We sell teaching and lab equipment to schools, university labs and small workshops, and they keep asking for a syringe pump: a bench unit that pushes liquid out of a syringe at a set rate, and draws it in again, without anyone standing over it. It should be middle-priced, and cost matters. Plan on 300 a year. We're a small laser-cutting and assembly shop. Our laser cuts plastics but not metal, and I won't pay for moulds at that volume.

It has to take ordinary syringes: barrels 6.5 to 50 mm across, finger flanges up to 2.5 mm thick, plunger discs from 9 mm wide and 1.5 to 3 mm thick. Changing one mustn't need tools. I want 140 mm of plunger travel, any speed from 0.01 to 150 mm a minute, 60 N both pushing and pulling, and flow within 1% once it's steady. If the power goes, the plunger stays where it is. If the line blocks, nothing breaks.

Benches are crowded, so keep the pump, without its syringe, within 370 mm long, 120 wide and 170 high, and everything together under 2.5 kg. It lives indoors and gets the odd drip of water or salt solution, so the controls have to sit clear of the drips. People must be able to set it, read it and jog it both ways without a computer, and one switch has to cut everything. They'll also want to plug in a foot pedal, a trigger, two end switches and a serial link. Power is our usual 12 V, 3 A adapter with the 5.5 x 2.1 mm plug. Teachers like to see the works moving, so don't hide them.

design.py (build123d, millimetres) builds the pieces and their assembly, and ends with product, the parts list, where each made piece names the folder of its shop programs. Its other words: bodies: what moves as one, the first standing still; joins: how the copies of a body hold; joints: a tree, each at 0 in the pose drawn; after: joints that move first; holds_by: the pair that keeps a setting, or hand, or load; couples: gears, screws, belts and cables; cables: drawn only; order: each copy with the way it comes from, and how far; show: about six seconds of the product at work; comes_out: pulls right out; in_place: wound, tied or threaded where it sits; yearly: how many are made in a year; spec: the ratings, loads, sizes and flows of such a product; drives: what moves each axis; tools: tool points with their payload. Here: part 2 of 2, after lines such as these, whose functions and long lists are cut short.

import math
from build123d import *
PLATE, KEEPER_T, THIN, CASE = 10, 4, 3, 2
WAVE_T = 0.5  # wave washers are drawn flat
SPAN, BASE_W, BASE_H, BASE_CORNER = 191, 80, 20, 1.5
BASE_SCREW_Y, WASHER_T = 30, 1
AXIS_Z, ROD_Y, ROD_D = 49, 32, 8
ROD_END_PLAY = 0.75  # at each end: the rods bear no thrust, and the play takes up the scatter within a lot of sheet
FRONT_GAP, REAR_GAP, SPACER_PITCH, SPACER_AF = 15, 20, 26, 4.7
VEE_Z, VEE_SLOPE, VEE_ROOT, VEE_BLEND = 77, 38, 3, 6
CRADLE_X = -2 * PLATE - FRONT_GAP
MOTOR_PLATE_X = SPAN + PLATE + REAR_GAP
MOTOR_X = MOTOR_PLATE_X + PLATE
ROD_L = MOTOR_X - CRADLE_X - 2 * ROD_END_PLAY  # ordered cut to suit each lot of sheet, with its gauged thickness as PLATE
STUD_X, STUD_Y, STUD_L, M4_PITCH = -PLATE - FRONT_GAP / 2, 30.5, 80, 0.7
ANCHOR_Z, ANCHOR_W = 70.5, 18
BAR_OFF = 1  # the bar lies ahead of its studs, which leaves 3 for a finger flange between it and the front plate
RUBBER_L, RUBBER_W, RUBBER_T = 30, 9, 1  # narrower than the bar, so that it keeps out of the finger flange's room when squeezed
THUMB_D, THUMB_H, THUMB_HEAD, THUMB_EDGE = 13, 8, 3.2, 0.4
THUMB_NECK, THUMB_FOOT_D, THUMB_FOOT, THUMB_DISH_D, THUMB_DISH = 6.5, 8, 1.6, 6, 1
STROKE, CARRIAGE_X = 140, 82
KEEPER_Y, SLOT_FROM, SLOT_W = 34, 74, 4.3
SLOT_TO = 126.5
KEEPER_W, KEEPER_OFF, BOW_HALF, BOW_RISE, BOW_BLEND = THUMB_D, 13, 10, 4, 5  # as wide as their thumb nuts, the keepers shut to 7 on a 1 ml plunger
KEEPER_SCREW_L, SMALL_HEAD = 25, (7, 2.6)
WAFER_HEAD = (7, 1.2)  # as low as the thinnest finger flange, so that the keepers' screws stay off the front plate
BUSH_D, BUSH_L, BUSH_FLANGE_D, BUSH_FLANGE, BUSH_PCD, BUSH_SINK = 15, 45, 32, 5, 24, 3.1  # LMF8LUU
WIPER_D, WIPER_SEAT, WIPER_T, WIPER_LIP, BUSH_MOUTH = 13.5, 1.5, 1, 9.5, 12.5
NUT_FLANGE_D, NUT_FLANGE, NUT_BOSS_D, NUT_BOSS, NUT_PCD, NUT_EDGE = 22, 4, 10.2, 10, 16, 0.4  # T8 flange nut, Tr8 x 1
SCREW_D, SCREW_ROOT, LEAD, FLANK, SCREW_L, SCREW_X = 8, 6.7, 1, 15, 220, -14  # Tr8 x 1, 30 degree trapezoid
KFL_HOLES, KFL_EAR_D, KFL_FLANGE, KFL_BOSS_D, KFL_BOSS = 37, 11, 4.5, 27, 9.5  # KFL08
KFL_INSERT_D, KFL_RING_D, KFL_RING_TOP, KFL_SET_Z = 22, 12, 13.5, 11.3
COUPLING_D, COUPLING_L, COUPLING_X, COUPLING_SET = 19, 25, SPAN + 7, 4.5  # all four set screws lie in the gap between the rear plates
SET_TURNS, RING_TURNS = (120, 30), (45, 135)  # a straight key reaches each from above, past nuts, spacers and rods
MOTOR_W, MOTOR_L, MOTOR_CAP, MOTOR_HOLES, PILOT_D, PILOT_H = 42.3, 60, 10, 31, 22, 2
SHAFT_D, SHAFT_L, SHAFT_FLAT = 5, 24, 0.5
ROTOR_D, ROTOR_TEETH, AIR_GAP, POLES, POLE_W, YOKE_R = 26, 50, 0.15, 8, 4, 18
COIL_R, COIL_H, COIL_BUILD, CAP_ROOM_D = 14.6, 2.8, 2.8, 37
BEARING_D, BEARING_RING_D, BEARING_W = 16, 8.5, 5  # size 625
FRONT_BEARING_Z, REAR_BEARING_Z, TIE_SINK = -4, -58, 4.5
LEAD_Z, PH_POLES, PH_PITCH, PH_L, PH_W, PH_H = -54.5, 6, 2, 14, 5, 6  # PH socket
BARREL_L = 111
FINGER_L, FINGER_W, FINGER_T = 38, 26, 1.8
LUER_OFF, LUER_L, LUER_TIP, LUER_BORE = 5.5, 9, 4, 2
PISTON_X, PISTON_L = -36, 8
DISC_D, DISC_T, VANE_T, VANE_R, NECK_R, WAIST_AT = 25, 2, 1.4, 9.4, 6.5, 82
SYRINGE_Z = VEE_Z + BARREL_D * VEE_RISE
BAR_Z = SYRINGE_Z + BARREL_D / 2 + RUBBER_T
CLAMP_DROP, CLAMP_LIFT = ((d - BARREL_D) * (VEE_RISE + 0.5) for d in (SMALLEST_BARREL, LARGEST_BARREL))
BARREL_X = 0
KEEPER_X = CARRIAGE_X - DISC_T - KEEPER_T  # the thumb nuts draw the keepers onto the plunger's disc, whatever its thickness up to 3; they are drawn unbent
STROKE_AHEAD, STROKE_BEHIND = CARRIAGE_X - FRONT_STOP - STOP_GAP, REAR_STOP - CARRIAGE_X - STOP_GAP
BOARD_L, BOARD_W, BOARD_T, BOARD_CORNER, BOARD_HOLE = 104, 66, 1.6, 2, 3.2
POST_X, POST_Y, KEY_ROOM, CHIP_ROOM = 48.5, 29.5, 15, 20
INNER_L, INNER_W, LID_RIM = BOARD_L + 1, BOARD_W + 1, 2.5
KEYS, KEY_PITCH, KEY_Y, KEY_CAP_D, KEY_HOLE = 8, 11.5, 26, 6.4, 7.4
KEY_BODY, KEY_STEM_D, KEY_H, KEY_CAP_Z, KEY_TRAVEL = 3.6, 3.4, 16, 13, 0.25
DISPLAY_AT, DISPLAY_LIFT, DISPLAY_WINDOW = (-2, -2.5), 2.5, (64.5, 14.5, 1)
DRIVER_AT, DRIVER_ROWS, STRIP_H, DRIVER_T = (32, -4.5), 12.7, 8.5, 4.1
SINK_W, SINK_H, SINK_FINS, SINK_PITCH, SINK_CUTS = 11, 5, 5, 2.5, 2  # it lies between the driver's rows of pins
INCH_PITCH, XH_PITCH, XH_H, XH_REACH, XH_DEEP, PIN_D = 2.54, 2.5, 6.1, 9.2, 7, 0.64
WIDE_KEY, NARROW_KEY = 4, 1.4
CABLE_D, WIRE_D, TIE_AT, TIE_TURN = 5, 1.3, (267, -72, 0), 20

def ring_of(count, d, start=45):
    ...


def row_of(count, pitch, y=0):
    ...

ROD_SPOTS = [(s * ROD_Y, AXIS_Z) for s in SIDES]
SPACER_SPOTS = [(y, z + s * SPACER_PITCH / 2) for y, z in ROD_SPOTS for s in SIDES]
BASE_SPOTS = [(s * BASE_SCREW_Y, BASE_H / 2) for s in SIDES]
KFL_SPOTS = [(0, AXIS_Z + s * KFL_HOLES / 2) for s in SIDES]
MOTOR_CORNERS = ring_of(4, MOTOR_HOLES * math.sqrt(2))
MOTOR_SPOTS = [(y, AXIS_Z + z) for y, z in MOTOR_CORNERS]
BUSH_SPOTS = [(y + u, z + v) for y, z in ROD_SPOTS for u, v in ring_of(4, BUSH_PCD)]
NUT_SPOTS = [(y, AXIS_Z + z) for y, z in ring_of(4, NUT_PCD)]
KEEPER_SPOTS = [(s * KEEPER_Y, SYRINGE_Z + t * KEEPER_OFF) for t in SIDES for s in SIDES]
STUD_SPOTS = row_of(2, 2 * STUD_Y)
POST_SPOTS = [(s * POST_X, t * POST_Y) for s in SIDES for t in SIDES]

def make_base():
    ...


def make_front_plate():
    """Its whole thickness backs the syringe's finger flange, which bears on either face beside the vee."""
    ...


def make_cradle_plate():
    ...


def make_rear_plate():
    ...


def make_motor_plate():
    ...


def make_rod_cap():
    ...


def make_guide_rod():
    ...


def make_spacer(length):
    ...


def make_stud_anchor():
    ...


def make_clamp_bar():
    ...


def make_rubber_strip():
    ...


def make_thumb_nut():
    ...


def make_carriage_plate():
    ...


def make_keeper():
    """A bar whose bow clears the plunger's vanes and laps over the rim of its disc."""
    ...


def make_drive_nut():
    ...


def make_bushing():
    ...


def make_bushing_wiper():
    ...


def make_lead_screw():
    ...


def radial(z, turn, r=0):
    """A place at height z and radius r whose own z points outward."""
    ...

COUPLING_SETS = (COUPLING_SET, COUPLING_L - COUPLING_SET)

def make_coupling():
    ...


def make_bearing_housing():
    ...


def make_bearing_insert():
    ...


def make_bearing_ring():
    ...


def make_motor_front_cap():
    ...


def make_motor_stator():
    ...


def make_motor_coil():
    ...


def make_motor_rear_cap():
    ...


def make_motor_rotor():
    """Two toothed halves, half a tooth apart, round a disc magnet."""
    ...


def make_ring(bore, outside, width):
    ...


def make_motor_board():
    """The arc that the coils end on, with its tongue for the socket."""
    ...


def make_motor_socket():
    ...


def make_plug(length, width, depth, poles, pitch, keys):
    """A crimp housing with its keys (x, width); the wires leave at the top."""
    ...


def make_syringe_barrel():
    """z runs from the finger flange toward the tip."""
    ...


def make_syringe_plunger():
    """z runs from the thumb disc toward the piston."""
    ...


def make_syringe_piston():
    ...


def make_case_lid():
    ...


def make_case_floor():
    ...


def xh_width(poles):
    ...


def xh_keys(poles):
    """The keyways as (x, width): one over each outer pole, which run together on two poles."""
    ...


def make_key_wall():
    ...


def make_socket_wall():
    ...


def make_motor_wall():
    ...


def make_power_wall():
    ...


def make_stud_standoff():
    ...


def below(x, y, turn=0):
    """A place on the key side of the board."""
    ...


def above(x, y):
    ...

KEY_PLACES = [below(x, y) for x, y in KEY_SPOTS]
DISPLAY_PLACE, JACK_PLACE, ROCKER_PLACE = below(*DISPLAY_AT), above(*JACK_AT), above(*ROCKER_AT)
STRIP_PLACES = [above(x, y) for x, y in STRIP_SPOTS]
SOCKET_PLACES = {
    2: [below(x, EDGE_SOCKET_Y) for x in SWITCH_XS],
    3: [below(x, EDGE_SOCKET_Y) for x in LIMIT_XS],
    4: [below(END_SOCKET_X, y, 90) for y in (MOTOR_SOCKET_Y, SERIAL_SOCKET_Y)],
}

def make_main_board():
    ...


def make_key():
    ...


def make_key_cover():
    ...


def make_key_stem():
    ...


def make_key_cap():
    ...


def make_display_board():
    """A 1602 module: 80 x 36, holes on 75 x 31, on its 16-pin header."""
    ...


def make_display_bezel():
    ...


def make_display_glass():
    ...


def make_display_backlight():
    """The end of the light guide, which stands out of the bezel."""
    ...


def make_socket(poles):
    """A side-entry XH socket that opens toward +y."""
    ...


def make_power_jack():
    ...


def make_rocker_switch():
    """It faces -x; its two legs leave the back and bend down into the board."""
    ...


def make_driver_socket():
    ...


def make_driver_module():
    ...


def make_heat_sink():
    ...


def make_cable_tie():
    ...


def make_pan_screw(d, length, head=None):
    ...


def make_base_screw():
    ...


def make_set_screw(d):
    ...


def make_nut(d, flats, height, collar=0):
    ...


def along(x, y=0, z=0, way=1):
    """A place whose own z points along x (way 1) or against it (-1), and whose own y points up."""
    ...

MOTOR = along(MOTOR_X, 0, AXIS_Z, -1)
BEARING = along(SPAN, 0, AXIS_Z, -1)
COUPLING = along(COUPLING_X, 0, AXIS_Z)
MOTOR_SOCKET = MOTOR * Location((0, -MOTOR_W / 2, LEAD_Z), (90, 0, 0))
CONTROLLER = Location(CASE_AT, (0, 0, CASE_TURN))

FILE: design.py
BOARD_PLUG = CONTROLLER * SOCKET_PLACES[4][0] * Location((0, XH_REACH - XH_DEEP + 1.5, XH_H / 2), (-90, 0, 180))
DRIVER = CONTROLLER * Pos(*DRIVER_AT, BOARD_T + STRIP_H)
DISPLAY_FACE = CONTROLLER * DISPLAY_PLACE * Pos(0, 0, DISPLAY_LIFT + BOARD_T)
CARRIAGE_BACK = CARRIAGE_X + PLATE
BASE_ENDS = ((-PLATE, -1), (SPAN + PLATE, 1))
PH_PLUG_L, XH_PLUG_L = 6.5, 7.5
SHAFT_SEATS = (SHAFT_D / 2 - SHAFT_FLAT, SHAFT_D / 2)

if __name__ == "__main__":
    rod_cap, guide_rod, stud_anchor, thumb_nut = make_rod_cap(), make_guide_rod(), make_stud_anchor(), make_thumb_nut()
    keeper, bushing, motor_coil, wiper = make_keeper(), make_bushing(), make_motor_coil(), make_bushing_wiper()
    short_spacer, long_spacer, stud_standoff = make_spacer(FRONT_GAP), make_spacer(REAR_GAP), make_stud_standoff()
    key_standoff, key_cover = make_spacer(KEY_ROOM), make_key_cover()
    bearing_outer, bearing_inner = make_ring(BEARING_RING_D + 0.2, BEARING_D, BEARING_W), make_ring(SHAFT_D, BEARING_RING_D, BEARING_W)
    key, key_stem, key_cap, driver_socket = make_key(), make_key_stem(), make_key_cap(), make_driver_socket()
    sockets = {poles: make_socket(poles) for poles in SOCKET_PLACES}
    m3 = {length: make_pan_screw(3, length) for length in (6, 14, 16, 18, 20, 50)}
    bearing_screw, keeper_screw, clamp_stud = make_pan_screw(4, 20), make_pan_screw(4, KEEPER_SCREW_L, WAFER_HEAD), make_pan_screw(4, STUD_L, SMALL_HEAD)
    base_screw, base_washer, set_m3, set_m4 = make_base_screw(), make_ring(5.3, 10, WASHER_T), make_set_screw(3), make_set_screw(4)
    locknut, nut_m4, locknut_m4, wave_washer = make_nut(3, 5.5, 2.4, 1.6), make_nut(4, 7, 3.2), make_nut(4, 7, 3.2, 1.8), make_ring(3.2, 7, WAVE_T)

    assembly = Compound(children=[
        along(0, 0, BASE_H / 2) * make_base(),  # Base-1
        along(-PLATE) * make_front_plate(),  # Front plate-1
        along(CRADLE_X) * make_cradle_plate(),  # Cradle plate-1
        along(SPAN) * make_rear_plate(),  # Rear plate-1
        along(MOTOR_X, way=-1) * make_motor_plate(),  # Motor plate-1
        *[along(x, y, z, way) * base_washer for x, way in BASE_ENDS for y, z in BASE_SPOTS],  # Base washer
        *[along(x + way * WASHER_T, y, z, way) * base_screw for x, way in BASE_ENDS for y, z in BASE_SPOTS],  # Base screw
        *[along(CRADLE_X + PLATE, y, z) * short_spacer for y, z in SPACER_SPOTS],  # Short spacer
        *[along(SPAN + PLATE, y, z) * long_spacer for y, z in SPACER_SPOTS],  # Long spacer
        *[along(x, y, z, way) * m3[16] for x, way in ((0, 1), (SPAN, -1)) for y, z in SPACER_SPOTS],  # Spacer screw
        *[along(x, y, z, way) * rod_cap for x, way in ((CRADLE_X, -1), (MOTOR_X, 1)) for y, z in ROD_SPOTS],  # Rod cap
        *[along(x + way * THIN, y, z, way) * m3[18] for x, way in ((CRADLE_X, -1), (MOTOR_X, 1)) for y, z in SPACER_SPOTS],  # Cap screw
        *[along(CRADLE_X + ROD_END_PLAY, y, z) * guide_rod for y, z in ROD_SPOTS],  # Guide rod

        *[Pos(STUD_X, y, ANCHOR_Z) * stud_anchor for y, _ in STUD_SPOTS],  # Stud anchor
        *[Location((STUD_X, y, ANCHOR_Z), (180, 0, 0)) * clamp_stud for y, _ in STUD_SPOTS],  # Clamp stud
        *[Location((STUD_X, y, ANCHOR_Z + PLATE), (0, 0, 30)) * nut_m4 for y, _ in STUD_SPOTS],  # Stud nut
        Location((STUD_X, 0, BAR_Z), (0, 0, 90)) * make_clamp_bar(),  # Clamp bar-1
        Pos(STUD_X - BAR_OFF, 0, BAR_Z - RUBBER_T) * make_rubber_strip(),  # Rubber strip-1
        *[Pos(STUD_X, y, BAR_Z + PLATE) * thumb_nut for y, _ in STUD_SPOTS],  # Thumb nut

        along(CARRIAGE_X) * make_carriage_plate(),  # Carriage plate-1
        *[along(CARRIAGE_X - BUSH_FLANGE, y, z) * bushing for y, z in ROD_SPOTS],  # Bushing
        *[along(CARRIAGE_X - BUSH_FLANGE + x, y, z, way) * wiper for y, z in ROD_SPOTS for x, way in ((WIPER_SEAT, -1), (BUSH_L - WIPER_SEAT, 1))],  # Bushing wiper
        along(CARRIAGE_BACK, 0, AXIS_Z, -1) * make_drive_nut(),  # Drive nut-1
        *[along(CARRIAGE_X - BUSH_FLANGE + BUSH_SINK, y, z, -1) * m3[18] for y, z in BUSH_SPOTS],  # Bushing screw
        *[along(CARRIAGE_X, y, z, -1) * m3[20] for y, z in NUT_SPOTS],  # Nut screw
        *[along(CARRIAGE_BACK, y, z) * locknut for y, z in BUSH_SPOTS],  # Locknut
        *[along(CARRIAGE_BACK + NUT_FLANGE, y, z) * locknut for y, z in NUT_SPOTS],  # Locknut
        along(KEEPER_X, 0, SYRINGE_Z + KEEPER_OFF) * keeper,  # Keeper-1
        along(KEEPER_X, 0, SYRINGE_Z - KEEPER_OFF) * Rot(0, 0, 180) * keeper,  # Keeper-2
        *[along(KEEPER_X, y, z, -1) * keeper_screw for y, z in KEEPER_SPOTS],  # Keeper screw
        *[along(CARRIAGE_BACK, y, z) * thumb_nut for y, z in KEEPER_SPOTS],  # Thumb nut

        along(SCREW_X, 0, AXIS_Z) * make_lead_screw(),  # Lead screw-1
        COUPLING * make_coupling(),  # Coupling-1
        *[COUPLING * radial(COUPLING_SETS[0], turn, SCREW_D / 2 + 4) * set_m4 for turn in SET_TURNS],  # Coupling screw
        *[COUPLING * radial(COUPLING_SETS[1], turn, r + 4) * set_m4 for turn, r in zip(SET_TURNS, SHAFT_SEATS)],  # Coupling screw
        BEARING * make_bearing_housing(),  # Bearing housing-1
        BEARING * make_bearing_insert(),  # Bearing insert-1
        BEARING * make_bearing_ring(),  # Bearing ring-1
        *[BEARING * radial(KFL_SET_Z, turn, SCREW_D / 2 + 3) * set_m3 for turn in RING_TURNS],  # Ring screw
        *[along(SPAN - KFL_FLANGE, y, z, -1) * bearing_screw for y, z in KFL_SPOTS],  # Bearing screw
        *[along(SPAN + PLATE, y, z) * locknut_m4 for y, z in KFL_SPOTS],  # Bearing nut

        MOTOR * make_motor_front_cap(),  # Motor front cap-1
        MOTOR * make_motor_stator(),  # Motor stator-1
        MOTOR * make_motor_rear_cap(),  # Motor rear cap-1
        MOTOR * Rot(0, 0, 90 - SET_TURNS[0]) * make_motor_rotor(),  # Motor rotor-1
        *[MOTOR * radial(-MOTOR_L / 2, k * 360 / POLES, COIL_R) * motor_coil for k in range(POLES)],  # Motor coil
        *[MOTOR * Pos(0, 0, z) * bearing_outer for z in (FRONT_BEARING_Z, REAR_BEARING_Z)],  # Motor bearing outer
        *[MOTOR * Pos(0, 0, z) * bearing_inner for z in (FRONT_BEARING_Z, REAR_BEARING_Z)],  # Motor bearing inner
        MOTOR * Pos(0, 0, REAR_BEARING_Z - WAVE_T) * make_ring(11.5, BEARING_D - 0.3, WAVE_T),  # Motor wave washer-1
        *[MOTOR * Location((x, y, TIE_SINK - MOTOR_L), (180, 0, 0)) * m3[50] for x, y in MOTOR_CORNERS],  # Motor tie screw
        MOTOR * make_motor_board(),  # Motor board-1
        MOTOR_SOCKET * make_motor_socket(),  # Motor socket-1
        MOTOR_SOCKET * Pos(0, 0, 1.5) * make_plug(PH_L - 1.2, PH_W - 1.2, PH_PLUG_L, PH_POLES, PH_PITCH, [(0, WIDE_KEY)]),  # Motor plug-1
        *[along(MOTOR_PLATE_X, y, z, -1) * wave_washer for y, z in MOTOR_SPOTS],  # Motor washer
        *[along(MOTOR_PLATE_X - WAVE_T, y, z, -1) * m3[14] for y, z in MOTOR_SPOTS],  # Motor screw

        along(BARREL_X, 0, SYRINGE_Z, -1) * make_syringe_barrel(),  # Syringe barrel-1
        along(CARRIAGE_X, 0, SYRINGE_Z, -1) * make_syringe_plunger(),  # Syringe plunger-1
        along(PISTON_X + PISTON_L, 0, SYRINGE_Z, -1) * make_syringe_piston(),  # Syringe piston-1

        CONTROLLER * make_main_board(),  # Main board-1
        CONTROLLER * Pos(0, 0, -KEY_ROOM - CASE) * make_case_lid(),  # Case lid-1
        CONTROLLER * Pos(0, 0, BOARD_T + CHIP_ROOM) * make_case_floor(),  # Case floor-1
        CONTROLLER * Location((0, INNER_W / 2 + CASE, 0), (90, 0, 0)) * make_key_wall(),  # Key wall-1
        CONTROLLER * Location((0, -INNER_W / 2, 0), (90, 0, 0)) * make_socket_wall(),  # Socket wall-1
        CONTROLLER * along(INNER_L / 2) * make_motor_wall(),  # Motor wall-1
        CONTROLLER * along(-INNER_L / 2 - CASE) * make_power_wall(),  # Power wall-1
        *[CONTROLLER * below(x, y) * key_standoff for x, y in POST_SPOTS],  # Key standoff
        *[CONTROLLER * above(x, y) * stud_standoff for x, y in POST_SPOTS],  # Stud standoff
        *[CONTROLLER * below(x, y) * Pos(0, 0, KEY_ROOM + CASE) * m3[6] for x, y in POST_SPOTS],  # Case screw
        *[CONTROLLER * above(x, y) * Pos(0, 0, CHIP_ROOM + CASE) * m3[6] for x, y in POST_SPOTS],  # Case screw
        *[CONTROLLER * place * key for place in KEY_PLACES],  # Key
        *[CONTROLLER * place * Pos(0, 0, KEY_BODY) * key_cover for place in KEY_PLACES],  # Key cover
        *[CONTROLLER * place * key_stem for place in KEY_PLACES],  # Key stem
        *[CONTROLLER * place * Pos(0, 0, KEY_CAP_Z) * key_cap for place in KEY_PLACES],  # Key cap
        CONTROLLER * DISPLAY_PLACE * make_display_board(),  # Display board-1
        DISPLAY_FACE * make_display_bezel(),  # Display bezel-1
        DISPLAY_FACE * make_display_glass(),  # Display glass-1
        DISPLAY_FACE * make_display_backlight(),  # Display backlight-1
        *[CONTROLLER * place * sockets[2] for place in SOCKET_PLACES[2]],  # Switch socket
        *[CONTROLLER * place * sockets[3] for place in SOCKET_PLACES[3]],  # Limit socket
        *[CONTROLLER * place * sockets[4] for place in SOCKET_PLACES[4]],  # End socket
        BOARD_PLUG * make_plug(xh_width(4) - 1.6, XH_H - 1.6, XH_PLUG_L, 4, XH_PITCH, xh_keys(4)),  # Board plug-1
        CONTROLLER * JACK_PLACE * make_power_jack(),  # Power jack-1
        CONTROLLER * ROCKER_PLACE * make_rocker_switch(),  # Rocker switch-1
        *[CONTROLLER * place * driver_socket for place in STRIP_PLACES],  # Driver socket
        DRIVER * make_driver_module(),  # Driver module-1
        DRIVER * Pos(0, 1, DRIVER_T) * make_heat_sink(),  # Heat sink-1
        Location(TIE_AT, (0, 0, -TIE_TURN)) * make_cable_tie(),  # Cable tie-1
    ])


# ---------------------------------------------------------------- product

def copies(name, last, first=1):
    return [f"{name}-{k}" for k in range(first, last + 1)]


def made(folder, material="acrylic", finish="clear", **more):
    return {"folder": folder, "material": material, "finish": finish, **more}


def bought(name, material, finish, grams, **more):
    return {"bought": name, "material": material, "finish": finish, "grams": grams, **more}


def thread(d, start, end, male=False, pitch=None):
    return {"male": male, "d": d, "pitch": pitch or {3: 0.5, 4: M4_PITCH}[d], "from": list(start), "to": list(end)}


def spacer(length, finish):
    return bought(f"hexagon spacer M3 x {length}, tapped through", "brass C360", finish, 0.1 * length, threads=[thread(3, (0, 0, 0), (0, 0, length))])


def m4_screw(kind, length):
    return bought(f"{kind} M4 x {length}", "stainless steel 304", "stainless steel", 0.6 + 0.08 * length, threads=[thread(4, (0, 0, 0), (0, 0, -length), male=True)])


def radial_thread(d, z, turn, inner, outer):
    return thread(d, radial(z, turn, outer).position, radial(z, turn, inner).position)


def cable(d, finish, points, start=None, end=None):
    """A cable on a smooth line through the points; start and end are its headings there."""
    points = [Vector(p) for p in points]
    legs = [(b - a).normalized() for a, b in zip(points, points[1:])]
    ways = [start or legs[0], *[(a + b).normalized() for a, b in zip(legs, legs[1:])], end or legs[-1]]
    return {"d": d, "finish": finish, "through": [["frame", list(p), list(w)] for p, w in zip(points, ways)]}


def spot(place, x, y, z):
    return (place * Pos(x, y, z)).position


def in_tie(across, layer):
    return spot(Location(TIE_AT, (0, 0, -TIE_TURN)), 0, across * (CABLE_D + 0.2), 1.3 + (layer + 0.5) * (CABLE_D + 0.1))


def put(*names, way=None, travel=None):
    step = {"put": [n for name in names for n in ([name] if isinstance(name, str) else name)]}
    return step | ({"from": list(way), "travel": travel} if way else {})


def group(name, *steps):
    return {"group": name, "steps": list(steps)}


def washered(kind, numbers, way):
    """Each screw comes with its washer on it."""
    return [step for k in numbers for step in (
        group(f"{kind} screw {k}", put(f"{kind} screw-{k}"), put(f"{kind} washer-{k}", way=-Vector(way), travel=22)),
        put(f"@{kind} screw {k}", way=way, travel=45))]


def keeper_fasteners(k):
    return copies("Keeper screw", 2 * k, 2 * k - 1), copies("Thumb nut", 2 * k + 2, 2 * k + 1)


def set_screw_steps(names, place, turns):
    return [put(name, way=(place * radial(0, turn)).z_axis.direction, travel=10) for name, turn in zip(names, turns)]


def keeper_steps(k):
    screws, thumb_nuts = keeper_fasteners(k)
    return [group(f"keeper {k}", put(f"Keeper-{k}"), put(screws, way=FORWARD, travel=30)),
            put(f"@keeper {k}", way=FORWARD, travel=25), put(thumb_nuts, way=BACK, travel=15)]


STEPPER = "stepper motor NEMA 17, 42 x 60, 1.8 deg, 1.7 A, 0.6 N m"
BALL_BUSHING = "flanged linear ball bushing LMF8LUU"
FLANGE_BEARING = "flange bearing KFL08"
SYRINGE = "syringe 20 ml, Luer slip"
DISPLAY = "character display 1602, 5 V, blue"
TACT_SWITCH = f"tactile switch 6 x 6 x {KEY_H}, 12 V 50 mA"
KEY_NAMES = ("mode", "plus", "minus", "setting", "push", "pull", "fast push", "fast pull")
CORES = ("red", "yellow", "green", "black")
MOTOR_PARTS = ["Motor front cap-1", "Motor stator-1", "Motor rear cap-1", "Motor rotor-1", "Motor wave washer-1", "Motor board-1", "Motor socket-1",
               *copies("Motor coil", POLES), *copies("Motor bearing outer", 2), *copies("Motor bearing inner", 2), *copies("Motor tie screw", 4)]
SOLDERED_BELOW = copies("Key", KEYS) + copies("Switch socket", 2) + copies("Limit socket", 2) + copies("End socket", 2)
SOLDERED_ABOVE = ["Power jack-1", "Rocker switch-1", *copies("Driver socket", 2)]
FORWARD, BACK, UP, DOWN = (-1, 0, 0), (1, 0, 0), (0, 0, 1), (0, 0, -1)
CASE_END = tuple(CONTROLLER.x_axis.direction)
CLAMP_TURNS, OFF_TURNS = (360 * lift / M4_PITCH for lift in (CLAMP_LIFT, ANCHOR_Z + STUD_L + 1 - BAR_Z - PLATE))
KEEPER_IN = 3.5  # until a keeper's bow meets this plunger's vanes
KEEPER_RANGES = {"upper keeper": [-KEEPER_IN, SLOT_TO - SYRINGE_Z - KEEPER_OFF], "lower keeper": [SLOT_FROM - SYRINGE_Z + KEEPER_OFF, KEEPER_IN]}
FLANGE_SEAT = (FINGER_W / 2 * math.sin(math.radians(VEE_SLOPE)), SYRINGE_Z - FINGER_W / 2 * math.cos(math.radians(VEE_SLOPE)))  # y and z where it laps the front plate
HANK = [(287, -18, 8), (285, -40, 10), (280, -62, 12), in_tie(1, 1), (243, -73, 7), (219, -70, 3), (202, -63, 3), (198, -49, 3), (212, -41, 3), (230, -48, 3),
        in_tie(1, 0), (298, -63, 4), (324, -62, 5), (343, -72, 5), (340, -88, 5), (319, -93, 5), (292, -84, 7),
        in_tie(0, 1), (246, -62, 10), (226, -53, 12), (213, -60, 13), (224, -72, 13), (245, -76, 12),
        in_tie(-1, 1), (288, -77, 13), (313, -83, 11), (333, -98, 9), (331, -114, 5), (313, -114, 3), (292, -96, 3),
        in_tie(0, 0), (244, -59, 6), (222, -47, 8), (206, -52, 8), (215, -66, 8), (243, -70, 3),
        in_tie(-1, 0), (278, -89, 7), (271, -104, 10), (255, -115, 12), (234, -128, 14)]
HANK_START, HANK_END = ((Vector(b) - Vector(a)).normalized() for a, b in (HANK[:2], HANK[-2:]))
CORE_SPOTS = ring_of(4, 1.5 * WIRE_D)
PHASE_SPOTS = [row_of(PH_POLES, PH_PITCH)[pole - 1] for pole in (1, 3, 4, 6)]  # one phase on poles 1 and 3, the other on 4 and 6
MOTOR_CORES = [cable(WIRE_D, f"{colour} plastic", [spot(MOTOR_SOCKET, x, 0, 1.5 + PH_PLUG_L - 3), spot(MOTOR_SOCKET, x, 0, 1.5 + PH_PLUG_L + 1), Vector(HANK[0]) + (u, 0, v)], DOWN, HANK_START)
               for colour, (x, _), (u, v) in zip(CORES, PHASE_SPOTS, CORE_SPOTS)]
BOARD_CORES = [cable(WIRE_D, f"{colour} plastic", [Vector(HANK[-1]) + (0, u, v), spot(BOARD_PLUG, x, 0, XH_PLUG_L + 6), spot(BOARD_PLUG, x, 0, XH_PLUG_L - 3)], HANK_END, -Vector(CASE_END))
               for colour, (x, _), (u, v) in zip(CORES, row_of(4, XH_PITCH), CORE_SPOTS)]

product = {
    "name": "Stepper syringe pump",
    "yearly": 300,
    "pieces": {
        "Base": made("base", "aluminium 6063-T6", "aluminium"),
        "Front plate": made("front_plate"),
        "Cradle plate": made("cradle_plate"),
        "Rear plate": made("rear_plate"),
        "Motor plate": made("motor_plate"),
        "Rod cap": made("rod_cap"),
        "Stud anchor": made("stud_anchor"),
        "Clamp bar": made("clamp_bar"),
        "Carriage plate": made("carriage_plate"),
        "Keeper": made("keeper", "PET"),  # clear like the plates, but tough, as the thumb nuts bend it

        "Thumb nut": made("thumb_nut", "free-cutting steel 11SMnPb30", "nickel", threads=[thread(4, (0, 0, 0), (0, 0, THUMB_H - THUMB_DISH))]),
        "Case lid": made("case_lid"),
        "Case floor": made("case_floor"),
        "Key wall": made("key_wall"),
        "Socket wall": made("socket_wall"),
        "Motor wall": made("motor_wall"),
        "Power wall": made("power_wall"),
        "Main board": made("main_board", "FR4", "#14683c plastic"),  # the green is solder mask

        "Guide rod": bought(f"linear shaft 8 h6 x {ROD_L:g}, cut to length, hardened, ground and chromed", "hardened shaft steel", "chrome", 104),
        "Bushing": bought(BALL_BUSHING, "bearing steel 100Cr6", "nickel", 48),
        "Bushing wiper": bought(BALL_BUSHING, "rubber NBR", "black rubber", 0.1),
        "Lead screw": bought(f"trapezoidal lead screw T8, Tr8 x {LEAD} x {SCREW_L}, rolled, right-hand", "stainless steel 304", "stainless steel", 75,
                             threads=[thread(SCREW_D, (0, 0, 0), (0, 0, SCREW_L), male=True, pitch=LEAD)]),
        "Drive nut": bought(f"flange nut T8, Tr8 x {LEAD}, right-hand, to match the lead screw", "acetal (POM)", "black plastic", 2.2,
                            threads=[thread(SCREW_D, (0, 0, -NUT_FLANGE), (0, 0, NUT_BOSS), pitch=LEAD)]),
        "Coupling": bought("helical beam coupling D19 L25, 5 x 8", "aluminium 6061-T6", "aluminium", 14,
                           threads=[radial_thread(4, z, turn, d / 2, COUPLING_D / 2) for z, d in zip(COUPLING_SETS, (SCREW_D, SHAFT_D)) for turn in SET_TURNS]),
        "Bearing housing": bought(FLANGE_BEARING, "zinc", "#626060 paint", 17),
        "Bearing insert": bought(FLANGE_BEARING, "bearing steel 100Cr6", "black plastic", 9),
        "Bearing ring": bought(FLANGE_BEARING, "bearing steel 100Cr6", "blackened steel", 6,
                               threads=[radial_thread(3, KFL_SET_Z, turn, SCREW_D / 2, KFL_RING_D / 2) for turn in RING_TURNS]),
        "Motor front cap": bought(STEPPER, "aluminium A380", "aluminium", 29, threads=[thread(3, (x, y, 0), (x, y, -MOTOR_CAP)) for x, y in MOTOR_CORNERS]),
        "Motor stator": bought(STEPPER, "electrical steel M400-50A", "black paint", 205),
        "Motor rear cap": bought(STEPPER, "aluminium A380", "aluminium", 30),
        "Motor rotor": bought(STEPPER, "steel C45", "steel", 140),
        "Motor coil": bought(STEPPER, "copper", "copper", 5),
        "Motor bearing outer": bought(STEPPER, "bearing steel 100Cr6", "steel", 3.5),
        "Motor bearing inner": bought(STEPPER, "bearing steel 100Cr6", "steel", 1.4),
        "Motor wave washer": bought(STEPPER, "spring steel", "steel", 0.2),
        "Motor tie screw": bought(STEPPER, "bolt steel 23MnB4", "zinc steel", 2.8),
        "Motor board": bought(STEPPER, "FR4", "green paint", 0.6),
        "Motor socket": bought(STEPPER, "PA6", "white plastic", 0.4),
        "Motor plug": bought("PH plug, 6 poles, 2 A, on the motor cable", "PA6", "white plastic", 0.3),
        "Board plug": bought("XH plug, 4 poles, 3 A, on the motor cable", "PA6", "white plastic", 0.4),
        "Cable tie": bought("twist tie", "PVC", "black plastic", 0.3),
        "Rubber strip": bought(f"self-adhesive rubber strip {RUBBER_W} x {RUBBER_T}, cut to {RUBBER_L}", "rubber NBR", "black rubber", 0.3),
        "Syringe barrel": bought(SYRINGE, "PP", "clear", 8, prop=True),
        "Syringe plunger": bought(SYRINGE, "PP", "#e6e2ea plastic", 5.5, prop=True),
        "Syringe piston": bought(SYRINGE, "rubber", "black rubber", 2, prop=True),

        "Key": bought(TACT_SWITCH, "PA6", "black plastic", 0.3),
        "Key cover": bought(TACT_SWITCH, "stainless steel 304", "stainless steel", 0.06),
        "Key stem": bought(TACT_SWITCH, "PA6", "black plastic", 0.15),
        "Key cap": bought("round cap for a 6 x 6 tactile switch", "ABS", "white plastic", 0.2),
        "Display board": bought(DISPLAY, "FR4", "#14683c paint", 11),
        "Display bezel": bought(DISPLAY, "steel DC01", "black paint", 7),
        "Display glass": bought(DISPLAY, "glass", "#1c50d8 plastic", 13),
        "Display backlight": bought(DISPLAY, "acrylic", "white plastic", 0.2),
        "Switch socket": bought("XH socket S2B-XH-A, 3 A", "PA6", "white plastic", 0.4),
        "Limit socket": bought("XH socket S3B-XH-A, 3 A", "PA6", "white plastic", 0.5),
        "End socket": bought("XH socket S4B-XH-A, 3 A", "PA6", "white plastic", 0.6),
        "Power jack": bought("DC jack 5.5 x 2.1 for boards, 12 V 3 A", "PBT-GF30", "black plastic", 1.6),
        "Rocker switch": bought("rocker switch KCD1 with right-angle legs for boards, 12 V 6 A", "PA6", "black plastic", 3.5),
        "Driver socket": bought("socket strip 1 x 8, 2.54 pitch, 3 A", "PBT-GF30", "black plastic", 0.7),
        "Driver module": bought("stepper driver module TMC2209, 28 V 2 A", "FR4", "white paint", 2.5),
        "Heat sink": bought(f"self-adhesive heat sink {SINK_W} x {SINK_W} x {SINK_H}", "aluminium 6063-T6", "aluminium", 1),

        "Short spacer": spacer(FRONT_GAP, "nickel"),
        "Long spacer": spacer(REAR_GAP, "nickel"),
        "Key standoff": spacer(KEY_ROOM, "brass"),
        "Stud standoff": bought(f"hexagon standoff M3 x {CHIP_ROOM} + 6", "brass C360", "brass", 3,
                                threads=[thread(3, (0, 0, CHIP_ROOM), (0, 0, CHIP_ROOM - 8)), thread(3, (0, 0, 0), (0, 0, -6), male=True)]),
        "Base screw": {"bought": "ISO4762 M5x20", "finish": "stainless steel"},
        "Base washer": {"bought": "ISO7089 M5", "finish": "stainless steel"},
        "Spacer screw": {"bought": "ISO7045 M3x16", "finish": "nickel"},
        "Cap screw": {"bought": "ISO7045 M3x18", "finish": "nickel"},
        "Bushing screw": {"bought": "ISO7045 M3x18", "finish": "nickel"},
        "Nut screw": {"bought": "ISO7045 M3x20", "finish": "nickel"},
        "Motor screw": {"bought": "ISO7045 M3x14", "finish": "nickel"},
        "Motor washer": {"bought": "DIN137 M3", "finish": "stainless steel"},  # keeps the screws tight as the warm acrylic settles
        "Case screw": {"bought": "ISO7045 M3x6", "finish": "nickel"},
        "Bearing screw": {"bought": "ISO7045 M4x20", "finish": "nickel"},
        "Keeper screw": m4_screw("wafer head screw CM", KEEPER_SCREW_L),
        "Clamp stud": m4_screw("pan head screw GB 823", STUD_L),
        "Coupling screw": {"bought": "ISO4026 M4x4", "finish": "blackened steel"},
        "Ring screw": {"bought": "ISO4026 M3x3", "finish": "blackened steel"},
        "Locknut": {"bought": "ISO10511 M3", "finish": "stainless steel"},
        "Stud nut": {"bought": "ISO4032 M4", "finish": "stainless steel"},
        "Bearing nut": {"bought": "ISO10511 M4", "finish": "stainless steel"},
    },
    "bodies": {
        "frame": ["Base-1"],
        "carriage": ["Carriage plate-1", "Drive nut-1", "Syringe plunger-1", "Syringe piston-1", *copies("Bushing", 2), *copies("Bushing screw", 8), *copies("Nut screw", 4),
                     *copies("Locknut", 12), *copies("Bushing wiper", 4)],
        **{name: sum(keeper_fasteners(k), [f"Keeper-{k}"]) for k, name in enumerate(KEEPER_RANGES, 1)},
        "screw": ["Lead screw-1", "Coupling-1", "Bearing ring-1", "Motor rotor-1", *copies("Coupling screw", 4), *copies("Ring screw", 2), *copies("Motor bearing inner", 2)],
        "clamp bar": ["Clamp bar-1", "Rubber strip-1"],
        "near nut": ["Thumb nut-1"],
        "far nut": ["Thumb nut-2"],
        **{f"{name} key": [f"Key stem-{k}", f"Key cap-{k}"] for k, name in enumerate(KEY_NAMES, 1)},
    },
    "joins": [
        *[[part, "Main board-1", "solder"] for part in SOLDERED_BELOW + SOLDERED_ABOVE + ["Display board-1"]],
        *[[cap, key, "press"] for cap, key in zip(copies("Key cap", KEYS), copies("Key stem", KEYS))],
        ["Heat sink-1", "Driver module-1", "glue"],  # by its own adhesive pad
        ["Rubber strip-1", "Clamp bar-1", "glue"],  # by its own adhesive; under load the clamp's pressure holds it too
        # Spring contacts hold the driver, and friction locks the plugs; all three pull out by hand
        *[["Driver module-1", strip, "press"] for strip in copies("Driver socket", 2)],
        ["Motor plug-1", "Motor socket-1", "press"],
        ["Board plug-1", "End socket-1", "press"],
    ],
    "joints": [
        # The whole stroke needs a longer syringe: this one's piston leaves its barrel 38 mm back from where it stands
        {"name": "feed", "type": "slide", "on": "frame", "moves": "carriage", "at": [CARRIAGE_X, ROD_Y, AXIS_Z], "axis": BACK, "range": [-STROKE_AHEAD, STROKE_BEHIND]},
        {"name": "screw", "type": "hinge", "on": "frame", "moves": "screw", "at": [SPAN, 0, AXIS_Z], "axis": BACK},
        *[{"name": name, "type": "screw", "on": "frame", "moves": name, "at": [STUD_X, y, BAR_Z + PLATE], "axis": UP, "pitch": M4_PITCH, "range": [0, OFF_TURNS], "comes_out": True}
          for name, (y, _) in zip(("near nut", "far nut"), STUD_SPOTS)],
        # This barrel stops the bar at 0; on the smallest one, bar and nuts go on down to CLAMP_DROP, 1.7 above the stud nuts
        {"name": "clamp", "type": "slide", "on": "frame", "moves": "clamp bar", "at": [STUD_X, STUD_Y, BAR_Z], "axis": UP, "range": [0, CLAMP_LIFT],
         "after": {"near nut": CLAMP_TURNS, "far nut": CLAMP_TURNS}, "holds_by": "hand"},  # lifted by hand; the nuts screw it down on the barrel
        # Each keeper's thumb nuts are slackened to slide it; off the disc they draw it flat onto the carriage, and without this plunger it goes on inward to the other keeper
        *[{"name": name, "type": "slide", "on": "carriage", "moves": name, "at": [CARRIAGE_X, KEEPER_Y, SYRINGE_Z], "axis": UP, "range": span,
           "holds_by": [f"Thumb nut-{2 * k + 1}", "Carriage plate-1"]} for k, (name, span) in enumerate(KEEPER_RANGES.items(), 1)],
        *[{"name": f"{name} key", "type": "slide", "on": "frame", "moves": f"{name} key", "at": list(spot(CONTROLLER * place, 0, 0, KEY_BODY)), "axis": UP,
           "range": [0, KEY_TRAVEL]} for name, place in zip(KEY_NAMES, KEY_PLACES)],
    ],
    "couples": [{"follows": "screw", "drive": "feed", "ratio": -360 / LEAD, "between": ["Lead screw-1", "Drive nut-1"]}],
    # In sixteenth steps of 1 A peak the motor gives 0.25 N m. The screw (16%, self-locking) takes 0.06 N m for 60 N and stalls near 250 N.
    "drives": [{"joint": "feed", "by": ["Motor stator-1", "Motor rotor-1"], "rated": 60, "peak": 200, "speed": 2.5}],
    "tools": [{"on": "Carriage plate-1", "at": [CARRIAGE_X, 0, SYRINGE_Z], "payload_kg": 0.2}],  # a full 150 ml syringe; the rated 60 N is thrust, and stands under loads
    # 12 V, 3 A: from a plug-in adapter, which isn't drawn, through jack, rocker switch, 2 A resettable fuse and diode; feeds the TMC2209 (at most 1 A a phase; the STM32 sets its limit over a serial line) and the LM2596.
    # 5 V, 0.3 A: LM2596; feeds display, limit sockets and the AMS1117.  3.3 V, 0.1 A: AMS1117; feeds the STM32, the driver's logic and the lamps.
    # Motor: TMC2209, End socket-1, Board plug-1, four 0.3 mm2 cores in one sheath, Motor plug-1. Keys: inputs of the STM32; pedal, trigger and limit sockets: its 5 V tolerant inputs.
    # There is no brake, encoder, fan or fitted limit switch. The rocker switch is the stop: it is soldered into the board's 12 V line, ahead of the driver.
    "cables": [cable(CABLE_D, "black rubber", HANK), *MOTOR_CORES, *BOARD_CORES],
    "order": [
        put("Base-1"),
        # The rear plate, flush with the base's underside, is the datum. The rods go in next, and every other plate is slid onto them before it is screwed.
        group("rear end",
              put("Rear plate-1"),
              put(copies("Long spacer", 4), way=BACK, travel=15),
              put(copies("Spacer screw", 8, 5), way=FORWARD, travel=35)),
        put("@rear end", way=BACK, travel=30),
        *washered("Base", (3, 4), BACK),
        put(copies("Guide rod", 2), way=BACK, travel=240),
        put("Bearing housing-1", "Bearing insert-1", "Bearing ring-1", way=FORWARD, travel=20),
        put(copies("Bearing screw", 2), way=FORWARD, travel=35),  # without their nuts, so that the bearing floats
        group("carriage",
              put("Carriage plate-1"),
              put(copies("Bushing", 2), copies("Bushing wiper", 4), way=FORWARD, travel=50),
              put("Drive nut-1", way=BACK, travel=45),
              put(copies("Bushing screw", 8), copies("Nut screw", 4), way=FORWARD, travel=30),
              put(copies("Locknut", 12, 9), way=BACK, travel=45)),
        put("@carriage", way=FORWARD, travel=160),
        group("front end",
              put("Front plate-1"),
              put(copies("Short spacer", 4), way=FORWARD, travel=15),
              put(copies("Spacer screw", 4), way=BACK, travel=25)),
        put("@front end", way=FORWARD, travel=40),
        *washered("Base", (1, 2), FORWARD),
        put(copies("Locknut", 8), way=BACK, travel=45),  # the bushings are locked where the rods hold them
        *[step for k in (1, 2) for step in (
            group(f"stud {k}", put(f"Stud anchor-{k}"), put(f"Clamp stud-{k}", way=DOWN, travel=85), put(f"Stud nut-{k}", way=UP, travel=75)),
            put(f"@stud {k}", way=FORWARD, travel=30))],
        put("Cradle plate-1", way=FORWARD, travel=20),
        put(copies("Rod cap", 2), way=FORWARD, travel=10),
        put(copies("Cap screw", 4), way=FORWARD, travel=25),
        group("screw",
              put("Coupling-1"),
              put("Lead screw-1", way=FORWARD, travel=20),
              *set_screw_steps(copies("Coupling screw", 2), COUPLING, SET_TURNS)),
        put("@screw", way=BACK, travel=250),  # wound through the drive nut
        put(copies("Bearing nut", 2), way=BACK, travel=35),  # tightened with the carriage run to the rear, where the drive nut centres screw and bearing
        group("motor",
              put(MOTOR_PARTS),
              put("Motor plate-1", way=FORWARD, travel=40),
              *washered("Motor", (1, 2, 3, 4), FORWARD)),
        put("@motor", way=BACK, travel=40),
        put(copies("Rod cap", 4, 3), way=BACK, travel=70),
        put(copies("Cap screw", 8, 5), way=BACK, travel=80),
        *set_screw_steps(copies("Coupling screw", 4, 3), COUPLING, SET_TURNS),
        *set_screw_steps(copies("Ring screw", 2), BEARING, RING_TURNS),  # last, once the coupling has settled
        *keeper_steps(2),
        group("syringe",
              put("Syringe plunger-1"),
              put("Syringe piston-1", way=FORWARD, travel=15),
              put("Syringe barrel-1", way=FORWARD, travel=40)),
        put("@syringe", way=UP, travel=80),
        *keeper_steps(1),
        group("clamp",
              put("Clamp bar-1"),
              put("Rubber strip-1", way=DOWN, travel=10)),
        put("@clamp", way=UP, travel=55),
        put(copies("Thumb nut", 2), way=UP, travel=45),
        group("controller",
              put("Main board-1"),
              put(SOLDERED_ABOVE, way=UP, travel=10),
              put(SOLDERED_BELOW, copies("Key cover", KEYS), copies("Key stem", KEYS), way=DOWN, travel=10),
              put("Display board-1", "Display bezel-1", "Display glass-1", "Display backlight-1", way=DOWN, travel=20),  # it covers the joints of switch and jack
              put(copies("Key cap", KEYS), way=DOWN, travel=10),
              put("Driver module-1", way=UP, travel=15),
              put("Heat sink-1", way=UP, travel=10),
              put(copies("Stud standoff", 4), way=UP, travel=30),
              put(copies("Key standoff", 4), way=DOWN, travel=25),
              put("Power wall-1", way=-Vector(CASE_END), travel=15),  # over the switch; the lid then takes its tabs
              put("Case lid-1", way=DOWN, travel=10),
              put(copies("Case screw", 4), way=DOWN, travel=12),
              put("Key wall-1", "Socket wall-1", way=UP, travel=45),
              put("Motor wall-1", way=UP, travel=45),
              put("Case floor-1", way=UP, travel=10),
              put(copies("Case screw", 8, 5), way=UP, travel=12)),
        put("@controller", way=UP, travel=60),
        put("Motor plug-1", way=DOWN, travel=8),
        put("Board plug-1", way=CASE_END, travel=15),
        {"put": ["Cable tie-1"], "in_place": "tied"},
    ],
    "show": [
        {"move": {"feed": 1 - STROKE_AHEAD}, "seconds": 3, "steady": True},  # dispense
        {"move": {"feed": 0}, "seconds": 2, "steady": True},  # fill
        {"move": {"near nut": CLAMP_TURNS / 2, "far nut": CLAMP_TURNS / 2, "clamp": CLAMP_LIFT / 2}, "seconds": 0.8},  # free the barrel
        {"move": {"near nut": 0, "far nut": 0, "clamp": 0}, "seconds": 0.8},
    ],
    "spec": {
        "grams": 1528 + 200 + 15,
        "volts": 12,
        "watts": 36,
        "work": [{"drive": "screw", "by": "motor", "out": "feed", "travel": STROKE, "newtons": 60, "rated": 250}],
        "loads": [
            {"joint": "feed", "newtons": 60},
            {"on": "Carriage plate-1", "newtons": 60, "way": BACK, "at": [CARRIAGE_X, 0, SYRINGE_Z]},
            {"on": "Front plate-1", "newtons": 60, "way": FORWARD, "at": [BARREL_X, *FLANGE_SEAT]},  # dispensing
            {"on": "Front plate-1", "newtons": 250, "way": FORWARD, "at": [BARREL_X, *FLANGE_SEAT]},  # the motor stalls on a blocked line
            {"on": "Front plate-1", "newtons": 60, "way": BACK, "at": [-PLATE, *FLANGE_SEAT]},  # filling
            {"on": "Clamp bar-1", "newtons": 100, "way": UP, "at": [STUD_X, 0, BAR_Z]},  # the thumb nuts, finger tight
            {"on": "Keeper-1", "newtons": 30, "way": FORWARD, "at": [CARRIAGE_X - DISC_T, 0, SYRINGE_Z + DISC_D / 2]},
        ],
        "mates": [["Motor plate-1", "NEMA 17"]],
        "flows": [{"of": "water", "bar": 1.9, "in": [PISTON_X - 15, 0, SYRINGE_Z], "out": [BARREL_X - BARREL_L - LUER_L, 0, SYRINGE_Z - LUER_OFF], "bore": LUER_BORE}],
    },
}
